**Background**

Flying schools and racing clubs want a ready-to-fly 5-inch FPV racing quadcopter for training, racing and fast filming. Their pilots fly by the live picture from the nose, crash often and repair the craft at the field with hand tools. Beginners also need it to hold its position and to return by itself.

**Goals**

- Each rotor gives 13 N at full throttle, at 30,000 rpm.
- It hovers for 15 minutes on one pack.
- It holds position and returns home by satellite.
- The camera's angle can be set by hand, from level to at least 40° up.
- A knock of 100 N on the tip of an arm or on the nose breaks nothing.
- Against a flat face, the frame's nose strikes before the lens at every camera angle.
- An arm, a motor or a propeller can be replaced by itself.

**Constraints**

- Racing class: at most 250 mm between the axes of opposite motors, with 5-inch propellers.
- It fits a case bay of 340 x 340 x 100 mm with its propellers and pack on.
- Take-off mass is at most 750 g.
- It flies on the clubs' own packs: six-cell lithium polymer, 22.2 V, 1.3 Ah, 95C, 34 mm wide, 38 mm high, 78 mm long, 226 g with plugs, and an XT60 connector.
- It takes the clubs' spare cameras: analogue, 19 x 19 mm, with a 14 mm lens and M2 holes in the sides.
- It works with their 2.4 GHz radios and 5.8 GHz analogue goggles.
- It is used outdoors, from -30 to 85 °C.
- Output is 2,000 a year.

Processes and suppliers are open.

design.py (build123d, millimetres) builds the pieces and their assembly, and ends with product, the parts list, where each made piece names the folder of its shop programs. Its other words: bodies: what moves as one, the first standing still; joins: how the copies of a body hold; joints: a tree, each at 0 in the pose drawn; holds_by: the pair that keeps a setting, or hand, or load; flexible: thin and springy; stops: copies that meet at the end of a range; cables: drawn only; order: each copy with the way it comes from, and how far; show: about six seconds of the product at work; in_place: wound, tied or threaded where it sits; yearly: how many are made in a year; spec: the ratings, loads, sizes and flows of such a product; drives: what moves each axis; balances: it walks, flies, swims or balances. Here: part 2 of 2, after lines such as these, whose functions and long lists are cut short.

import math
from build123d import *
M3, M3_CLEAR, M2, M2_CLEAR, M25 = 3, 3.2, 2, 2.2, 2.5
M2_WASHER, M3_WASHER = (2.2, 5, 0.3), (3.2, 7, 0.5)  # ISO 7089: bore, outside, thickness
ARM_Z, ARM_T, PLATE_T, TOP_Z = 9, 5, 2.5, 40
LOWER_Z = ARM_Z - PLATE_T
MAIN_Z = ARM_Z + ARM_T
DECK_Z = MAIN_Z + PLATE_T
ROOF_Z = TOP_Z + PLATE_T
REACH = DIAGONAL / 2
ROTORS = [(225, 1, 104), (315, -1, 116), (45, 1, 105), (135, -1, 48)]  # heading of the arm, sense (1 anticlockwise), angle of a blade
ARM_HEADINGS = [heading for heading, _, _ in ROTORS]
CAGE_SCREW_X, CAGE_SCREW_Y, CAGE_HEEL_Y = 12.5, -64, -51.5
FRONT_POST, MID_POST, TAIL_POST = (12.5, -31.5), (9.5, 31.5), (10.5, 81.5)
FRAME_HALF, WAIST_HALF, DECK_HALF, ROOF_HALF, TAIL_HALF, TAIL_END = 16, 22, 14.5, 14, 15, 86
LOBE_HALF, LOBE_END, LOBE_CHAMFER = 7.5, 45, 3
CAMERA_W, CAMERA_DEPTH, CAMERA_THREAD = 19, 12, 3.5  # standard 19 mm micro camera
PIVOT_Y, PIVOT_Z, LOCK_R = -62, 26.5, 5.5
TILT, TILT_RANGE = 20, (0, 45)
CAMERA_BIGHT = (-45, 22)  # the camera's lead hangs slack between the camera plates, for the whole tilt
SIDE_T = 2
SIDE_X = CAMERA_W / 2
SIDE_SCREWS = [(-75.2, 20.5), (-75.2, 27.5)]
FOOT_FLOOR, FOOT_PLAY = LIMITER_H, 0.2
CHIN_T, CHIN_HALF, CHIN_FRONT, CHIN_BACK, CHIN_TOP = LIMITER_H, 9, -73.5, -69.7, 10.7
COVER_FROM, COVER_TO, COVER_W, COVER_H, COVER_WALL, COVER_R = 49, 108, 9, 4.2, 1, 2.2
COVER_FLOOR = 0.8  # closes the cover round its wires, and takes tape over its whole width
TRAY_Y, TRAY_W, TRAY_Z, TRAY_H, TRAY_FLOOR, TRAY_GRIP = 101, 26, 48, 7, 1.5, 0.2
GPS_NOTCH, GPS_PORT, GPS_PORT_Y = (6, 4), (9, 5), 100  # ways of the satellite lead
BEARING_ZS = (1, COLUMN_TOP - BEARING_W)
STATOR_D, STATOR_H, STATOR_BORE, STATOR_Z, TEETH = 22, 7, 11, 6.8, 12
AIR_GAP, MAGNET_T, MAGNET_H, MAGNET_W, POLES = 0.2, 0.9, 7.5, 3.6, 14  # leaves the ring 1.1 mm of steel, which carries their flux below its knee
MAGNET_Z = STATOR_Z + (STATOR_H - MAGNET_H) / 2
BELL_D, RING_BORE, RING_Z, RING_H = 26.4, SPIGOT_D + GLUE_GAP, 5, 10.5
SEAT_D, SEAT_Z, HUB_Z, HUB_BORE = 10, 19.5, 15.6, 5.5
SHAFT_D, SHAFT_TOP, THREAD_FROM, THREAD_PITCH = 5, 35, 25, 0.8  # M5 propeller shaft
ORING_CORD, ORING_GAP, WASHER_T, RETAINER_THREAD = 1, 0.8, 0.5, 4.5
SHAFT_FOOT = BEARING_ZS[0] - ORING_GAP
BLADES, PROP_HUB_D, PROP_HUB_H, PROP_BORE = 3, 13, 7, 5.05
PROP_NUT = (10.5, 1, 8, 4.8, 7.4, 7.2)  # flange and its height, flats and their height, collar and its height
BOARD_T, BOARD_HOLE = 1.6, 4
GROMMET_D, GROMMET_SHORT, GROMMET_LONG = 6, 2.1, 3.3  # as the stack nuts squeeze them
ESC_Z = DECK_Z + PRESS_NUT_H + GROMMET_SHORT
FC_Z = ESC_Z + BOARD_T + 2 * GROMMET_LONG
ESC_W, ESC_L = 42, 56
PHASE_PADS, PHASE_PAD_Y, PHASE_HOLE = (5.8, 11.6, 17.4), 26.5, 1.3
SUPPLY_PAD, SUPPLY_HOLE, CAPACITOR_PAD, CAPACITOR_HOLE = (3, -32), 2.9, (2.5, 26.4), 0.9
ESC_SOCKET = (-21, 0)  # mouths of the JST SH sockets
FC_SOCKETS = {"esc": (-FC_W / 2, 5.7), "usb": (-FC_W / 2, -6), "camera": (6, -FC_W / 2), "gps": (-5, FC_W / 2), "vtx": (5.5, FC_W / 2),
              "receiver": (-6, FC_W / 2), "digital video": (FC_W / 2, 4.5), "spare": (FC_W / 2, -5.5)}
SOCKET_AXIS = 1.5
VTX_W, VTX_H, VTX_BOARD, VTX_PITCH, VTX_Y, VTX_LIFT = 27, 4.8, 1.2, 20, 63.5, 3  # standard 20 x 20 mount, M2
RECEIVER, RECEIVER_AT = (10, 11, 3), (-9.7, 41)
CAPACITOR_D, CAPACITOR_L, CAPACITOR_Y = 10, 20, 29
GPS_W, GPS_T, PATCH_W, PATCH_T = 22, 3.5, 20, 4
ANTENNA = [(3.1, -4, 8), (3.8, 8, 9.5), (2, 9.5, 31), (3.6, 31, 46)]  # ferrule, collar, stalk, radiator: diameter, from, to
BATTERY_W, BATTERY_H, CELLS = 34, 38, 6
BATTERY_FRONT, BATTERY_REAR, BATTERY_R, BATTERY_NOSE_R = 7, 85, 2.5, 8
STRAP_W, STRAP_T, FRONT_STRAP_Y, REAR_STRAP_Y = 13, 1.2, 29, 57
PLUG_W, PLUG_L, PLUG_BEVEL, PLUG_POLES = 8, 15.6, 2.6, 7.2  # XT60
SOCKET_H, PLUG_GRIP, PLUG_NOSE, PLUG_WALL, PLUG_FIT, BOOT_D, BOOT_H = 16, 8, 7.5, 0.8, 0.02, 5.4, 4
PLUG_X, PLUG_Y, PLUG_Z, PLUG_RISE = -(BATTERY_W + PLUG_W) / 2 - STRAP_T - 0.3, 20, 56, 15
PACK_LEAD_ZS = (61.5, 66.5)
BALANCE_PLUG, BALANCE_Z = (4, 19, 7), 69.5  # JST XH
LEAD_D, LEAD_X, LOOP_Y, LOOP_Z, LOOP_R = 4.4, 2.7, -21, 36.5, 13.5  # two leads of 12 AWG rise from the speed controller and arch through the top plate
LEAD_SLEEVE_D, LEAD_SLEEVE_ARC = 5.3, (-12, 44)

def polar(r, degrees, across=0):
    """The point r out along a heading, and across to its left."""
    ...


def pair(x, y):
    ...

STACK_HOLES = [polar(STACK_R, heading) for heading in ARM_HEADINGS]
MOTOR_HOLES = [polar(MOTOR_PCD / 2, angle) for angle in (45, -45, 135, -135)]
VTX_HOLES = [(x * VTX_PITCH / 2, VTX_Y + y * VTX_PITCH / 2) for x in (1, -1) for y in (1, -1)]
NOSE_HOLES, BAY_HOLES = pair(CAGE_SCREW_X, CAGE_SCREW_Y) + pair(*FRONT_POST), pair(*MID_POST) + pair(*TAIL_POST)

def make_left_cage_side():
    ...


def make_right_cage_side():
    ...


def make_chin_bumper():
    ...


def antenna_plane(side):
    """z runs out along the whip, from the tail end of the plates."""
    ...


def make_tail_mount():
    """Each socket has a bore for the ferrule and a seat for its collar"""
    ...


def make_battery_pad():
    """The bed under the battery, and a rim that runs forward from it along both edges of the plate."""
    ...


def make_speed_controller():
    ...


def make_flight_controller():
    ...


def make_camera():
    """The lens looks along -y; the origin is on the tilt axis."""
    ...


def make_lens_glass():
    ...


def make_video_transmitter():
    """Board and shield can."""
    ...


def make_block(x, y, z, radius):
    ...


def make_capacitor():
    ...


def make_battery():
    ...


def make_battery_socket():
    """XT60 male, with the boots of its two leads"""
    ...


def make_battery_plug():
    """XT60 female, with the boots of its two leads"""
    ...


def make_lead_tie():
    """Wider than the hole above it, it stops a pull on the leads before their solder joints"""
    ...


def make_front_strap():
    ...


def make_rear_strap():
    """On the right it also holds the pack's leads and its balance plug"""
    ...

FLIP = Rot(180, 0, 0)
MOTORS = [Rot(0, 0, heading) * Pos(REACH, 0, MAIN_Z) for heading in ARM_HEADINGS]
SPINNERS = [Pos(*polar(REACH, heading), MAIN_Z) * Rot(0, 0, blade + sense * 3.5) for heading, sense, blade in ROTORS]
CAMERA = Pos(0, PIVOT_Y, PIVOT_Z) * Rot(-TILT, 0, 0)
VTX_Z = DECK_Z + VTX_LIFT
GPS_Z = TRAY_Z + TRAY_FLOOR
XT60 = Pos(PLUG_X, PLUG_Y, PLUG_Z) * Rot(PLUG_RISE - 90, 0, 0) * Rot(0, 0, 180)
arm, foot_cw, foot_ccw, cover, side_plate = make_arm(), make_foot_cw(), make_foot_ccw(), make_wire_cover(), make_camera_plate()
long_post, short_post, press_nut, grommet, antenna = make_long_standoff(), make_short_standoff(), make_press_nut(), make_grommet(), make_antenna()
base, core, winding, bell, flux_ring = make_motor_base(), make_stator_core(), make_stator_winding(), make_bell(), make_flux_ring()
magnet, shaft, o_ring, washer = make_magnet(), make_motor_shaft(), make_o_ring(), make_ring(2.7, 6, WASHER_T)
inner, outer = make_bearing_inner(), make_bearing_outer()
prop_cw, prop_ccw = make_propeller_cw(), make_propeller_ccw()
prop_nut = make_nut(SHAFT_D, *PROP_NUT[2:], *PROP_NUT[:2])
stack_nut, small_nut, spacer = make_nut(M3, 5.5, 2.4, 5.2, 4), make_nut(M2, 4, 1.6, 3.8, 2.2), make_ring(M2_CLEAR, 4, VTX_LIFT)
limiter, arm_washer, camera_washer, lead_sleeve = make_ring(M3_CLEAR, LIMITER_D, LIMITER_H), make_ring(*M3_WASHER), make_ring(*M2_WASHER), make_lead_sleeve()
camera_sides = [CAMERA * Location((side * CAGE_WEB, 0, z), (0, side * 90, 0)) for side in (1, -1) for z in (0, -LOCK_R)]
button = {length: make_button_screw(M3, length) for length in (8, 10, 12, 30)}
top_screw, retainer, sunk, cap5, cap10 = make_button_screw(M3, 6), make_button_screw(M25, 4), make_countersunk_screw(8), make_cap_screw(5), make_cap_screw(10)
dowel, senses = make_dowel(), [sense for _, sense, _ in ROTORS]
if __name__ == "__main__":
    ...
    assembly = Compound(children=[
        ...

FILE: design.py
        *[Pos(x, y, LOWER_Z) * FLIP * button[30] for x, y in STACK_HOLES],  # Stack screw with thread lock
        *[Pos(x, y, ARM_Z) * long_post for x, y in pair(*FRONT_POST)],  # Long standoff
        *[Pos(x, y, DECK_Z) * short_post for x, y in BAY_HOLES],  # Short standoff
        *[Pos(x, y, MAIN_Z) * FLIP * sunk for x, y in pair(*MID_POST)],  # Countersunk screw with thread lock
        *[Pos(x, y, ROOF_Z) * sunk for x, y in BAY_HOLES],  # Countersunk screw with thread lock
        *[Pos(x, y, MAIN_Z) * FLIP * button[8] for x, y in pair(*TAIL_POST)],  # Frame screw with thread lock
        *[Pos(x, y, LOWER_Z) * FLIP * button[8] for x, y in pair(*FRONT_POST) + pair(CAGE_SCREW_X, CAGE_HEEL_Y)],  # Frame screw with thread lock
        *[Pos(x, y, LOWER_Z - CHIN_T) * FLIP * button[10] for x, y in pair(CAGE_SCREW_X, CAGE_SCREW_Y)],  # Chin screw with thread lock
        *[Pos(x, y, ROOF_Z) * top_screw for x, y in NOSE_HOLES],  # Top screw with thread lock
        make_left_cage_side(),  # Left cage side-1
        make_right_cage_side(),  # Right cage side-1
        *[Plane.YZ.offset(x).location * side_plate for x in (SIDE_X, -SIDE_X - SIDE_T)],  # Camera plate
        *[Location((side * SIDE_X, y, z), (0, -side * 90, 0)) * cap5 for side in (1, -1) for y, z in SIDE_SCREWS],  # Side screw with thread lock
        make_chin_bumper(),  # Chin bumper-1
        CAMERA * make_camera(),  # Camera-1
        CAMERA * make_lens_glass(),  # Camera lens-1
        *[place * camera_washer for place in camera_sides],  # Camera washer
        *[place * Pos(0, 0, M2_WASHER[2]) * cap5 for place in camera_sides],  # Camera screw with nylon patch
        *[motor * Pos(0, 0, -ARM_T) * foot_ccw for motor, sense in zip(MOTORS, senses) if sense > 0],  # Foot CCW
        *[motor * Pos(0, 0, -ARM_T) * foot_cw for motor, sense in zip(MOTORS, senses) if sense < 0],  # Foot CW
        *[motor * Pos(x, y, -ARM_T - FOOT_FLOOR) * limiter for motor in MOTORS for x, y in MOTOR_HOLES[:2]],  # Screw sleeve
        *[Pos(x, y, LOWER_Z - CHIN_T) * limiter for x, y in pair(CAGE_SCREW_X, CAGE_SCREW_Y)],  # Screw sleeve
        *[motor * Pos(x, y, -ARM_T - FOOT_FLOOR) * FLIP * button[10] for motor in MOTORS for x, y in MOTOR_HOLES[:2]],  # Foot screw with thread lock
        *[motor * Pos(x, y, -ARM_T) * FLIP * button[8] for motor in MOTORS for x, y in MOTOR_HOLES[2:]],  # Motor screw with thread lock
        *[motor * Pos(COVER_FROM - REACH, 0, 0) * cover for motor in MOTORS],  # Wire cover
        *[motor * base for motor in MOTORS],  # Motor base
        *[motor * Pos(0, 0, STATOR_Z) * core for motor in MOTORS],  # Stator core
        *[motor * Pos(0, 0, STATOR_Z) * winding for motor in MOTORS],  # Stator winding
        *[motor * Pos(0, 0, z) * outer for motor in MOTORS for z in BEARING_ZS],  # Bearing outer ring
        *[rotor * Pos(0, 0, z) * inner for rotor in SPINNERS for z in BEARING_ZS],  # Bearing inner ring
        *[rotor * shaft for rotor in SPINNERS],  # Motor shaft
        *[rotor * bell for rotor in SPINNERS],  # Rotor bell
        *[rotor * Pos(0, 0, RING_Z) * flux_ring for rotor in SPINNERS],  # Rotor flux ring
        *[rotor * Rot(0, 0, k * 360 / POLES) * Pos(0, 0, MAGNET_Z) * magnet for rotor in SPINNERS for k in range(POLES)],  # Magnet
        *[rotor * Pos(0, 0, SHAFT_FOOT + ORING_GAP / 2) * o_ring for rotor in SPINNERS],  # Shaft O-ring
        *[rotor * Pos(0, 0, SHAFT_FOOT - WASHER_T) * washer for rotor in SPINNERS],  # Shaft washer
        *[rotor * Pos(0, 0, SHAFT_FOOT - WASHER_T) * FLIP * retainer for rotor in SPINNERS],  # Shaft screw with thread lock
        *[rotor * Pos(0, 0, SEAT_Z) * prop_ccw for rotor, sense in zip(SPINNERS, senses) if sense > 0],  # Propeller CCW
        *[rotor * Pos(0, 0, SEAT_Z) * prop_cw for rotor, sense in zip(SPINNERS, senses) if sense < 0],  # Propeller CW
        *[rotor * Pos(0, 0, SEAT_Z + PROP_HUB_H) * prop_nut for rotor in SPINNERS],  # Propeller nut
        Pos(0, 0, ESC_Z) * make_speed_controller(),  # Speed controller board-1
        Pos(0, 0, FC_Z) * make_flight_controller(),  # Flight controller board-1
        *[place * Pos(x, y, 0) * grommet for place in (Pos(0, 0, ESC_Z), Pos(0, 0, FC_Z + BOARD_T) * FLIP) for x, y in STACK_HOLES],  # Stack grommet
        *[Pos(x, y, FC_Z + BOARD_T + GROMMET_SHORT) * stack_nut for x, y in STACK_HOLES],  # Stack nut
        Pos(0, CAPACITOR_Y, DECK_Z + CAPACITOR_D / 2) * Rot(-90, 0, 0) * make_capacitor(),  # Capacitor-1
        *[Pos(x, y, LOOP_Z) * Rot(-LEAD_SLEEVE_ARC[0], 0, 0) * lead_sleeve for x, y in pair(LEAD_X, LOOP_Y)],  # Lead sleeve
        Pos(0, LOOP_Y - LOOP_R, LOOP_Z) * make_lead_tie(),  # Cable tie-1
        XT60 * make_battery_socket(),  # Battery socket-1
        Pos(0, VTX_Y, VTX_Z) * make_video_transmitter(),  # Video transmitter-1
        *[Pos(x, y, DECK_Z) * spacer for x, y in VTX_HOLES],  # Transmitter spacer
        *[Pos(x, y, MAIN_Z) * FLIP * cap10 for x, y in VTX_HOLES],  # Transmitter screw
        *[Pos(x, y, VTX_Z + VTX_BOARD) * small_nut for x, y in VTX_HOLES],  # Transmitter nut
        Pos(*RECEIVER_AT, DECK_Z) * make_block(*RECEIVER, 1),  # Radio receiver-1
        make_tail_mount(),  # Tail mount-1
        antenna_plane(1).location * antenna,  # Video antenna-1
        antenna_plane(-1).location * antenna,  # Radio antenna-1
        Pos(0, TRAY_Y, GPS_Z) * make_block(GPS_W, GPS_W, GPS_T, 1.2),  # Satellite module-1
        Pos(0, TRAY_Y, GPS_Z + GPS_T) * make_block(PATCH_W, PATCH_W, PATCH_T, 1.5),  # Satellite patch antenna-1
        Pos(0, 0, ROOF_Z) * make_battery_pad(),  # Battery pad-1
        make_battery(),  # Battery-1
        XT60 * Pos(0, 0, SOCKET_H) * make_battery_plug(),  # Battery plug-1
        Pos(-(BATTERY_W + BALANCE_PLUG[0]) / 2, REAR_STRAP_Y + STRAP_W / 2, BALANCE_Z) * make_block(*BALANCE_PLUG, 0.4),  # Balance plug-1
        make_front_strap(),  # Front strap-1
        make_rear_strap(),  # Rear strap-1
    ])


def copies(name, count, first=1):
    return [f"{name}-{k}" for k in range(first, first + count)]


def share(name, each, rotor):
    """The copies of a piece that belong to one rotor."""
    return copies(name, each, (rotor - 1) * each + 1)


def made(folder, material, finish):
    return {"folder": folder, "material": material, "finish": finish}


def thread(male, d, pitch, start, end):
    return {"male": male, "d": d, "pitch": pitch, "from": list(start), "to": list(end)}


def put(names, way, travel):
    return {"put": [names] if isinstance(names, str) else names, "from": list(way), "travel": travel}


ABOVE, BELOW, AHEAD, ASTERN, LEFT, RIGHT = (0, 0, 1), (0, 0, -1), (0, -1, 0), (0, 1, 0), (1, 0, 0), (-1, 0, 0)
NUMBERS = range(1, len(ROTORS) + 1)
PROPELLERS = ["Propeller CCW-1", "Propeller CW-1", "Propeller CCW-2", "Propeller CW-2"]
SEMS = "button head screw M3 x 12 with captive washer, ISO 10644"
CARBON, CARBON_LOOK, SOFT_LOOK = "phenolic laminate", "#2b2c30 plastic", "#1d1e23 plastic"
WIRE_LOOKS = {"black": "black rubber", "red": "#d0402f plastic", "white": "white plastic", "yellow": "#e0c030 plastic"}
STATOR = "wound stator 2207, 12 slots, for a brushless motor of 1900 KV, 25.2 V 40 A"
FPV_CAMERA = "analogue FPV camera 19 x 19, 1200 TVL, 4.5 to 36 V"
GPS = "GNSS module 22 x 22 with patch antenna and compass, 5 V"
PACK = "LiPo battery 6S 22.2 V 1.3 Ah 95C with XT60 and balance plug"


def arm_steps(n):
    """An arm slides in between the plates until it butts in the key, and is screwed before it is let go."""
    return [put(f"Arm-{n}", (*polar(1, ARM_HEADINGS[n - 1]), 0), LOBE_END), put(share("Arm washer", 2, n) + share("Arm screw with thread lock", 2, n), BELOW, 15)]


def motor_steps(n):
    """Once its glue has cured, each rotor is spun on its shaft and balanced with epoxy putty to ISO 21940 G6.3, 0.035 g mm."""
    lower, upper = zip(share("Bearing outer ring", 2, n), share("Bearing inner ring", 2, n))
    return [{"group": f"rotor {n}", "steps": [{"put": [f"Rotor bell-{n}"]}, put(f"Motor shaft-{n}", BELOW, 25), put(f"Rotor flux ring-{n}", BELOW, 20),
                                              put(share("Magnet", POLES, n), BELOW, 20)]},
            {"group": f"motor {n}", "steps": [{"put": [f"Motor base-{n}"]}, put(list(lower), BELOW, 10), put(list(upper), ABOVE, 10),
                                              put([f"Stator core-{n}", f"Stator winding-{n}"], ABOVE, 15), put(f"@rotor {n}", ABOVE, 20),
                                              put(f"Shaft O-ring-{n}", BELOW, 5), put(f"Shaft washer-{n}", BELOW, 5),
                                              put(f"Shaft screw with thread lock-{n}", BELOW, 8)]},
            put(f"@motor {n}", ABOVE, 15)]


def motor_joins(n):
    return [[f"Stator core-{n}", f"Motor base-{n}", "glue"], [f"Motor shaft-{n}", f"Rotor bell-{n}", "press"], [f"Rotor flux ring-{n}", f"Rotor bell-{n}", "glue"],
            *[[ring, f"Motor base-{n}", "press"] for ring in share("Bearing outer ring", 2, n)],
            *[[pole, f"Rotor flux ring-{n}", "glue"] for pole in share("Magnet", POLES, n)]]


def cable(d, colour, *points):
    """A wire through (place, direction), on the frame unless a body is named first."""
    return {"d": d, "finish": WIRE_LOOKS[colour], "through": [[p[0] if len(p) == 3 else "frame", list(p[-2]), list(p[-1])] for p in points]}


def phase_wire(heading, k):
    """From the winding, through the arm's cover and over the clamp and the transistors to the k-th pad."""
    sx, sy = (math.copysign(1, v) for v in polar(1, heading))
    across, inside, top = (k - 1) * 1.9, MAIN_Z + COVER_FLOOR + 1.2, ESC_Z + BOARD_T
    on_arm = lambda r, z, rise=0: ((sx * polar(r, 45, across)[0], sy * polar(r, 45, across)[1], z), (-sx, -sy, rise))
    on_board = lambda x, y, z, way: ((sx * x, sy * y, top + z), (-sx, sy * way[0], way[1]))
    lane = PHASE_PAD_Y - 2.1 * (2 - k)
    return cable(1.8, "black", on_arm(REACH - 8.5, MAIN_Z + 4.2, -1.2), on_arm(COVER_TO + 1, inside), on_arm(COVER_FROM, inside), on_arm(LOBE_END - 1, DECK_Z + 1.8, 0.7),
                 on_board(ESC_W / 2 + 1.5, lane + 0.6, 1.9, (-0.3, 0.1)), *[on_board(PHASE_PADS[k] + 7, lane, 2.1, (0, 0))] * (k < 2),
                 on_board(PHASE_PADS[k], PHASE_PAD_Y, 0.3, (0.6 * (2 - k), -0.7)))


def at_pole(pole, along):
    """A place on the XT60's plus (1) or minus (-1) pole, and the way aft along it."""
    return (XT60 * Pos(0, pole * PLUG_POLES / 2, along)).position, (0, *polar(1, PLUG_RISE))


def battery_lead(side, colour, *onward):
    """From its pad up through its sleeve, and in a free arch above plate and pad round the pack's corner to the socket."""
    loop = [((side * LEAD_X, LOOP_Y - polar(LOOP_R, a)[0], LOOP_Z + polar(LOOP_R, a)[1]), (0, *polar(1, 90 - a))) for a in (LEAD_SLEEVE_ARC[0], 16, LEAD_SLEEVE_ARC[1])]
    return cable(LEAD_D, colour, ((side * SUPPLY_PAD[0], SUPPLY_PAD[1], ESC_Z + BOARD_T), (0, -0.1, 1)), *loop, *onward, at_pole(-side, -BOOT_H))


def pack_lead(pole, colour, z):
    """From the plug, under the rear strap and into the pack."""
    return cable(LEAD_D, colour, at_pole(pole, SOCKET_H + PLUG_GRIP + BOOT_H), ((FLANK_X, REAR_STRAP_Y, z), ASTERN), ((FLANK_X, REAR_STRAP_Y + STRAP_W, z), ASTERN),
                 ((-BATTERY_W / 2, BATTERY_REAR - 5, z + 1), (0.5, 1, 0.2)))


FC_OVER, FC_UNDER = FC_Z + BOARD_T + SOCKET_AXIS, FC_Z - SOCKET_AXIS
FLANK_X = -(BATTERY_W + LEAD_D) / 2 - 0.05

# Rails
#   Battery, 22.2 V (25.2 full), 5 A in a hover, 60 A lasting and 124 A in bursts (the pack is empty in 38 s): XT60, two leads of 12 AWG, speed controller; 1000 uF across it.
#   Speed controller: 10 V for its gate drivers and 3.3 V for its four microcontrollers; battery voltage and current reading (0.1 mOhm, to 160 A) up the eight-pin harness.
#   Flight controller: 9 V 1 A for the video transmitter; 5 V 1 A for camera, receiver and satellite module; 3.3 V for processor and sensors.
# Loads
#   Motors 1 to 4, 16 A lasting in the winding (11 A from the battery) and 40 A peak: bridges 1 to 4 of the speed controller, three wires of 20 AWG each. No brake, no encoder.
#   A bridge of 1.2 mOhm transistors loses 0.6 W at 16 A and 3.8 W at 40 A; pull-downs hold it off while its microcontroller is blank or in reset.
#   Camera: three-wire lead. Transmitter and receiver: four-wire leads, and a coaxial lead each to its antenna. Satellite module: six-wire lead.
# Stop: the radio disarms the bridges; pulling the XT60 isolates everything. There is no fuse: the controllers watch the pack's volts and current.
CABLES = [
    *[phase_wire(heading, k) for heading in ARM_HEADINGS for k in range(3)],
    battery_lead(-1, "red", ((-6.2, -19, 51.2), (-0.5, 1, 0.17)), ((FLANK_X - 0.4, BATTERY_FRONT + 1, 55.6), (-0.4, 1, 0.25))),
    battery_lead(1, "black", ((-0.4, -19, 50), (-0.55, 1, 0)), ((FLANK_X - 0.4, BATTERY_FRONT + 1, 49.5), (-0.45, 1, 0.12))),
    pack_lead(-1, "black", PACK_LEAD_ZS[0]),
    pack_lead(1, "red", PACK_LEAD_ZS[1]),
    cable(1.2, "white", ((FLANK_X, REAR_STRAP_Y + (STRAP_W + BALANCE_PLUG[1]) / 2, BALANCE_Z + BALANCE_PLUG[2] / 2), ASTERN),
          ((-BATTERY_W / 2, BATTERY_REAR - 4, BALANCE_Z + BALANCE_PLUG[2] / 2), (0.8, 1, 0))),
    *[cable(0.8, colour, ((side * CAPACITOR_PAD[0], CAPACITOR_Y, ESC_Z + BOARD_T + 2.5), AHEAD), ((side * CAPACITOR_PAD[0], CAPACITOR_PAD[1], ESC_Z + BOARD_T), BELOW))
      for side, colour in ((1, "red"), (-1, "black"))],
    *[cable(0.8, colour, ((ESC_SOCKET[0], y, ESC_Z + BOARD_T + SOCKET_AXIS), RIGHT),
            ((ESC_SOCKET[0] - 3.5, y + FC_SOCKETS["esc"][1] / 2, (ESC_Z + BOARD_T + FC_Z) / 2), (0, 1, 1)), ((FC_SOCKETS["esc"][0], y + FC_SOCKETS["esc"][1], FC_UNDER), LEFT))
      for y, colour in zip([3.5 - k for k in range(8)], ["red", "black", *["white"] * 4, "yellow", "black"])],
    *[cable(0.9, colour, ("camera", (CAMERA * Pos(x, CAMERA_DEPTH / 2, 6)).position, (CAMERA * Pos(0, 1, 0)).position - CAMERA.position),
            ((x + 1, *CAMERA_BIGHT), ASTERN), ((x + 1, -30, FC_OVER + 1), ASTERN), ((FC_SOCKETS["camera"][0] + x - 6, FC_SOCKETS["camera"][1], FC_OVER), ASTERN))
      for x, colour in ((5, "black"), (6, "red"), (7, "yellow"))],
    cable(2, "black", ((*FC_SOCKETS["vtx"], FC_OVER), ASTERN), ((5.5, 38, 30), (0, 1, -0.25)), ((4.5, VTX_Y - VTX_W / 2 + 3, VTX_Z + VTX_H), (0, 1, -0.6))),
    cable(2, "black", ((*FC_SOCKETS["receiver"], FC_UNDER), ASTERN), ((-5.5, 30, 27), (0, 1, -0.1)),
          ((RECEIVER_AT[0] + 1, RECEIVER_AT[1] + 3, DECK_Z + RECEIVER[2]), (-0.3, 0.8, -1))),
    cable(2.4, "black", ((*FC_SOCKETS["gps"], FC_OVER), ASTERN), ((0, 60, 37), ASTERN), ((0, TAIL_END + 4, TOP_Z - GPS_NOTCH[1] / 2), ASTERN),
          ((0, GPS_PORT_Y, GPS_Z), ABOVE)),
    cable(1.4, "black", ((0, VTX_Y, VTX_Z + VTX_H), (0, 0.7, 1)), ((1, VTX_Y + 8.5, 29.5), ASTERN), ((2, VTX_Y + VTX_W / 2, VTX_Z + VTX_H), (0.1, 0.1, -1)),
          (antenna_plane(1).from_local_coords((0, 0, ANTENNA[0][1])), antenna_plane(1).z_dir)),
    cable(1.1, "black", ((RECEIVER_AT[0] + 3.5, RECEIVER_AT[1] + RECEIVER[1] / 2, DECK_Z + 1.5), (0.2, 1, 0)), ((-3, 72, DECK_Z + 1.5), ASTERN),
          (antenna_plane(-1).from_local_coords((0, 0, ANTENNA[0][1])), antenna_plane(-1).z_dir)),
]

product = {
    "name": "5-inch FPV racing quadcopter",
    "yearly": 2000,
    "pieces": {
        "Lower plate": made("lower_plate", CARBON, CARBON_LOOK),
        "Main plate": made("main_plate", CARBON, CARBON_LOOK),
        "Top plate": made("top_plate", CARBON, CARBON_LOOK),
        "Arm key": made("arm_key", CARBON, CARBON_LOOK),
        "Arm": made("arm", "FR4", CARBON_LOOK),  # glass-epoxy, for the knock on its tip
        "Camera plate": made("camera_plate", CARBON, CARBON_LOOK),
        "Left cage side": made("left_cage_side", "aluminium 7075-T6", "grey anodised"),
        "Right cage side": made("right_cage_side", "aluminium 7075-T6", "grey anodised"),
        "Long standoff": made("long_standoff", "aluminium 6061-T6", "black anodised"),
        "Short standoff": made("short_standoff", "aluminium 6061-T6", "black anodised"),
        "Chin bumper": made("chin_bumper", "TPU", "#3a3a3c plastic"),
        "Foot CW": made("foot_cw", "TPU", SOFT_LOOK),
        "Foot CCW": made("foot_ccw", "TPU", SOFT_LOOK),
        "Tail mount": made("tail_mount", "TPU", SOFT_LOOK),
        "Wire cover": made("wire_cover", "ASA", "#4a4950 plastic"),
        "Battery pad": made("battery_pad", "rubber EPDM", "black rubber"),
        "Propeller CW": made("propeller_cw", "PC", "#55534f plastic"),
        "Propeller CCW": made("propeller_ccw", "PC", "#55534f plastic"),
        "Motor base": made("motor_base", "aluminium 7075-T6", "dark grey anodised"),
        "Rotor bell": made("rotor_bell", "aluminium 7075-T6", "dark grey anodised"),
        "Rotor flux ring": made("rotor_flux_ring", "mild steel S235", "#34353c paint"),
        "Motor shaft": made("motor_shaft", "stainless steel 420", "stainless steel"),
        "Speed controller board": made("speed_controller", "FR4", "green"),
        "Flight controller board": made("flight_controller", "FR4", "black"),
        "Stator core": {"bought": STATOR, "material": "electrical steel", "finish": "#2f4034 paint", "grams": 8.5},
        "Stator winding": {"bought": STATOR, "material": "copper", "finish": "copper", "grams": 5},
        "Magnet": {"bought": "arc magnet N52SH 7.5 x 3.6 x 0.9", "material": "neodymium", "finish": "nickel", "grams": 0.18},
        "Bearing outer ring": {"bought": "BEARING 684"},
        "Bearing inner ring": {"bought": "BEARING 684"},
        "Shaft O-ring": {"bought": "ORING 4x1"},
        "Shaft washer": {"bought": "ISO7089 M2.5"},
        "Shaft screw with thread lock": {"bought": "ISO7380 M2.5x4"},
        "Propeller nut": {"bought": "flanged nylon-insert lock nut M5", "material": "steel", "finish": "zinc steel", "grams": 1.8,
                          "threads": [thread(False, SHAFT_D, THREAD_PITCH, (0, 0, 0), (0, 0, PROP_NUT[-1]))]},
        "Press nut": {"bought": "CLINCH M3", "finish": "blackened steel"},
        "Screw sleeve": {"bought": "spacer sleeve M3 x 2, bore 3.2, outside 4.5, stainless", "material": "stainless steel 304", "finish": "stainless steel", "grams": 0.12},
        "Key dowel": {"bought": "ISO2338 2x10"},
        "Arm washer": {"bought": SEMS, "material": "steel", "finish": "blackened steel"},  # also keeps the screw's tip off the speed controller
        "Arm screw with thread lock": {"bought": SEMS, "material": "steel", "finish": "blackened steel", "threads": [thread(True, M3, 0.5, (0, 0, -1), (0, 0, -12))]},
        "Stack screw with thread lock": {"bought": "ISO7380 M3x30"},
        "Countersunk screw with thread lock": {"bought": "ISO10642 M3x8"},
        "Frame screw with thread lock": {"bought": "ISO7380 M3x8"},
        "Chin screw with thread lock": {"bought": "ISO7380 M3x10"},
        "Top screw with thread lock": {"bought": "ISO7380 M3x6", "finish": "stainless steel"},
        "Foot screw with thread lock": {"bought": "ISO7380 M3x10"},
        "Motor screw with thread lock": {"bought": "ISO7380 M3x8"},
        "Side screw with thread lock": {"bought": "ISO4762 M2x5", "finish": "blackened steel"},
        "Camera screw with nylon patch": {"bought": "ISO4762 M2x5", "finish": "stainless steel"},
        "Camera washer": {"bought": "ISO7089 M2", "finish": "stainless steel"},
        "Transmitter screw": {"bought": "ISO4762 M2x10"},
        "Transmitter nut": {"bought": "ISO10511 M2"},
        "Transmitter spacer": {"bought": "round spacer M2 x 3, bore 2.2, outside 4, aluminium", "material": "aluminium", "finish": "black anodised", "grams": 0.07},
        "Stack nut": {"bought": "ISO10511 M3"},
        "Stack grommet": {"bought": "flight stack damping grommet M3 for a 4 mm hole", "material": "silicone", "finish": "#9a4fd8 plastic", "grams": 0.17},
        "Camera": {"bought": FPV_CAMERA, "material": "ABS", "finish": "#23252e plastic", "grams": 5.5,
                   "threads": [thread(False, M2, 0.4, (side * SIDE_X, 0, z), (side * (SIDE_X - CAMERA_THREAD), 0, z)) for side in (1, -1) for z in (0, -LOCK_R)]},
        "Camera lens": {"bought": FPV_CAMERA, "material": "glass", "finish": "#3b55a0 paint", "grams": 0.4},
        "Video transmitter": {"bought": "5.8 GHz video transmitter 27 x 27, 600 mW, 7 to 24 V", "material": "FR4", "finish": "aluminium", "grams": 7},
        "Radio receiver": {"bought": "2.4 GHz radio receiver in a sleeve, 5 V", "material": "FR4", "finish": "black plastic", "grams": 1.5},
        "Video antenna": {"bought": "5.8 GHz sleeve dipole antenna with MMCX lead", "material": "ABS", "finish": "black plastic", "grams": 2},
        "Radio antenna": {"bought": "2.4 GHz sleeve dipole antenna with U.FL lead", "material": "ABS", "finish": "black plastic", "grams": 1.5},
        "Satellite module": {"bought": GPS, "material": "FR4", "finish": "black plastic", "grams": 4},
        "Satellite patch antenna": {"bought": GPS, "material": "ceramic", "finish": "#cdb060 paint", "grams": 8},
        "Capacitor": {"bought": "low-ESR electrolytic capacitor 1000 uF 35 V, 10 x 20", "material": "aluminium", "finish": "black plastic", "grams": 3},
        "Battery socket": {"bought": "XT60 connector, male, 60 A", "material": "PA6", "finish": "black plastic", "grams": 3.5},
        "Lead sleeve": {"bought": "heat-shrink sleeve 6.4, polyolefin, 13 long", "material": "HDPE", "finish": "#3a3a40 plastic", "grams": 0.07, "flexible": True},
        "Cable tie": {"bought": "cable tie 2.5 x 100, nylon, 80 N", "material": "pa66", "finish": "black plastic", "grams": 0.3, "flexible": True},
        "Battery": {"bought": PACK, "material": "lithium polymer", "finish": "#c9cdc2 plastic", "grams": 221},
        "Battery plug": {"bought": PACK, "material": "PA6", "finish": "black plastic", "grams": 4},
        "Balance plug": {"bought": PACK, "material": "PA6", "finish": "white plastic", "grams": 0.5},
        "Front strap": {"bought": "hook-and-loop battery strap 13 x 250, printed with the pack's temperature limits", "material": "fabric", "finish": "black fabric", "grams": 3, "flexible": True},
        "Rear strap": {"bought": "hook-and-loop battery strap 13 x 250", "material": "fabric", "finish": "black fabric", "grams": 3, "flexible": True},
    },
    "bodies": {
        "frame": ["Lower plate-1"],
        **{f"rotor {n}": [*[f"{name}-{n}" for name in ("Motor shaft", "Rotor bell", "Rotor flux ring", "Shaft O-ring", "Shaft washer", "Shaft screw with thread lock",
                                                       "Propeller nut")], PROPELLERS[n - 1], *share("Magnet", POLES, n), *share("Bearing inner ring", 2, n)] for n in NUMBERS},
        "camera": ["Camera-1", "Camera lens-1", *copies("Camera screw with nylon patch", 4), *copies("Camera washer", 4)],
    },
    "joins": [
        *[join for n in NUMBERS for join in motor_joins(n)],
        *[[nut, "Main plate-1", "press"] for nut in copies("Press nut", 13)],
        *[[pin, "Arm key-1", "glue"] for pin in copies("Key dowel", 2)],
        ["Capacitor-1", "Main plate-1", "glue"],
        *[[whip, "Tail mount-1", "press"] for whip in ("Video antenna-1", "Radio antenna-1")],
        ["Satellite module-1", "Tail mount-1", "snap"],
        *[[f"Wire cover-{n}", f"Arm-{n}", "glue"] for n in NUMBERS],
        ["Radio receiver-1", "Main plate-1", "glue"],
        ["Battery pad-1", "Top plate-1", "glue"],
        *[["Cable tie-1", sleeve, "tie"] for sleeve in copies("Lead sleeve", 2)],
        ["Battery plug-1", "Battery socket-1", "press"],  # its sprung pins hold it, and a hand pulls it out
        *[[strap, held, "tie"] for strap in ("Front strap-1", "Rear strap-1") for held in ("Battery-1", "Main plate-1")],
    ],
    "joints": [
        *[{"name": f"rotor {n}", "type": "hinge", "on": "frame", "moves": f"rotor {n}", "at": [*polar(REACH, heading), MAIN_Z + STATOR_Z], "axis": [0, 0, sense]}
          for n, (heading, sense, _) in zip(NUMBERS, ROTORS)],
        {"name": "camera tilt", "type": "hinge", "on": "frame", "moves": "camera", "at": [0, PIVOT_Y, PIVOT_Z], "axis": [-1, 0, 0],
         "range": [limit - TILT for limit in TILT_RANGE], "holds_by": ["Camera washer-2", "Camera plate-1"]},
    ],
    "stops": [{"joint": "camera tilt", "at": limit - TILT, "between": ["Camera screw with nylon patch-2", "Camera plate-1"]} for limit in TILT_RANGE],
    "drives": [{"joint": f"rotor {n}", "by": [f"Stator core-{n}", f"Rotor flux ring-{n}"], "rated": 0.08, "peak": 0.2, "speed": 30000 * 6} for n in NUMBERS],
    "balances": True,  # it flies
    "cables": CABLES,
    "order": [
        {"put": ["Lower plate-1"]},
        {"group": "key", "steps": [{"put": ["Arm key-1"]}, put(copies("Key dowel", 2), ABOVE, 12)]},
        put("@key", ABOVE, 10),
        {"group": "deck", "steps": [
            {"put": ["Main plate-1"]}, put(copies("Press nut", 13), ABOVE, 5),
            put(copies("Transmitter screw", 4), BELOW, 12), put(copies("Transmitter spacer", 4), ABOVE, 10), put("Video transmitter-1", ABOVE, 10),
            put(copies("Transmitter nut", 4), ABOVE, 8), put(copies("Short standoff", 4), ABOVE, 10),
            put(copies("Countersunk screw with thread lock", 2) + copies("Frame screw with thread lock", 2), BELOW, 10)]},
        put("@deck", ABOVE, 15),
        put(["Arm washer-9", "Arm screw with thread lock-9"], BELOW, 15),
        *[step for n in NUMBERS for step in arm_steps(n)],
        put(copies("Stack screw with thread lock", 4), BELOW, 35),
        *[step for n in NUMBERS for step in motor_steps(n)],
        put(copies("Motor screw with thread lock", 8), BELOW, 12),
        put(copies("Foot CW", 2) + copies("Foot CCW", 2), BELOW, 10),
        put(copies("Screw sleeve", 8), BELOW, 5),
        put(copies("Foot screw with thread lock", 8), BELOW, 14),
        put(copies("Wire cover", 4), ABOVE, 10),  # each is first slid over its motor's three wires
        {"group": "speed controller", "steps": [{"put": ["Speed controller board-1"]}, put(copies("Stack grommet", 4), ABOVE, 8)]},
        put("@speed controller", ABOVE, 25),  # the motor wires, and the battery leads with their sleeves and socket, are soldered on here
        put("Radio receiver-1", ABOVE, 25),
        put("Capacitor-1", ABOVE, 25),
        *[put(sleeve, ABOVE, 15) for sleeve in copies("Lead sleeve", 2)],

        {"put": ["Cable tie-1"], "in_place": "tied"},
        {"group": "flight controller", "steps": [{"put": ["Flight controller board-1"]}, put(copies("Stack grommet", 4, 5), BELOW, 8)]},
        put("@flight controller", ABOVE, 15),
        put(copies("Stack nut", 4), ABOVE, 8),
        {"group": "left cheek", "steps": [{"put": ["Left cage side-1"]}, put("Camera plate-1", RIGHT, 5), put(copies("Side screw with thread lock", 2), RIGHT, 8)]},
        {"group": "right cheek", "steps": [{"put": ["Right cage side-1"]}, put("Camera plate-2", LEFT, 5), put(copies("Side screw with thread lock", 2, 3), LEFT, 8)]},
        put("@left cheek", ABOVE, 35),
        put(["Camera-1", "Camera lens-1"], RIGHT, 25),
        put(copies("Camera washer", 2), LEFT, 10),
        put(copies("Camera screw with nylon patch", 2), LEFT, 10),
        put("@right cheek", RIGHT, 10),
        put(copies("Camera washer", 2, 3), RIGHT, 10),
        put(copies("Camera screw with nylon patch", 2, 3), RIGHT, 10),
        put(copies("Long standoff", 2), ABOVE, 35),
        put(copies("Frame screw with thread lock", 4, 3), BELOW, 10),
        put("Chin bumper-1", BELOW, 8),
        put(copies("Screw sleeve", 2, 9), BELOW, 5),
        put(copies("Chin screw with thread lock", 2), BELOW, 12),
        put("Tail mount-1", ABOVE, 28),
        put("Video antenna-1", antenna_plane(1).z_dir, 15),
        put("Radio antenna-1", antenna_plane(-1).z_dir, 15),
        put(["Satellite module-1", "Satellite patch antenna-1"], ABOVE, 10),
        put("Top plate-1", ABOVE, 20),  # the socket is first led through its hole
        put(copies("Top screw with thread lock", 4) + copies("Countersunk screw with thread lock", 4, 3), ABOVE, 10),
        put("Battery pad-1", ABOVE, 15),
        put(PROPELLERS, ABOVE, 20),
        put(copies("Propeller nut", 4), ABOVE, 12),
        put(["Battery-1", "Battery plug-1", "Balance plug-1"], ABOVE, 40),
        {"put": ["Front strap-1", "Rear strap-1"], "in_place": "tied"},
        {"put": ["Battery socket-1"], "path": [[0, *polar(-PLUG_NOSE - 1, PLUG_RISE)], [0, *polar(50, 90 + PLUG_RISE)]]},  # power comes last, and goes first
    ],
    "show": [
        {"move": {"camera tilt": TILT_RANGE[0] - TILT}, "seconds": 0.7},
        {"move": {"camera tilt": TILT_RANGE[1] - TILT}, "seconds": 1},
        {"move": {"camera tilt": 0, **{f"rotor {n}": 360 for n in NUMBERS}}, "seconds": 1.3},
        {"move": {f"rotor {n}": 2880 for n in NUMBERS}, "seconds": 3, "steady": True},
    ],
    "spec": {"grams": 633, "volts": 22.2, "watts": 115, "run_hours": 0.25, "use": "outdoor", "celsius": [-30, 85], "rpm": 30000,
             "loads": [{"on": "Motor base-1", "newtons": 13, "way": list(ABOVE)}]},  # one rotor's full thrust; the four arms are alike
}
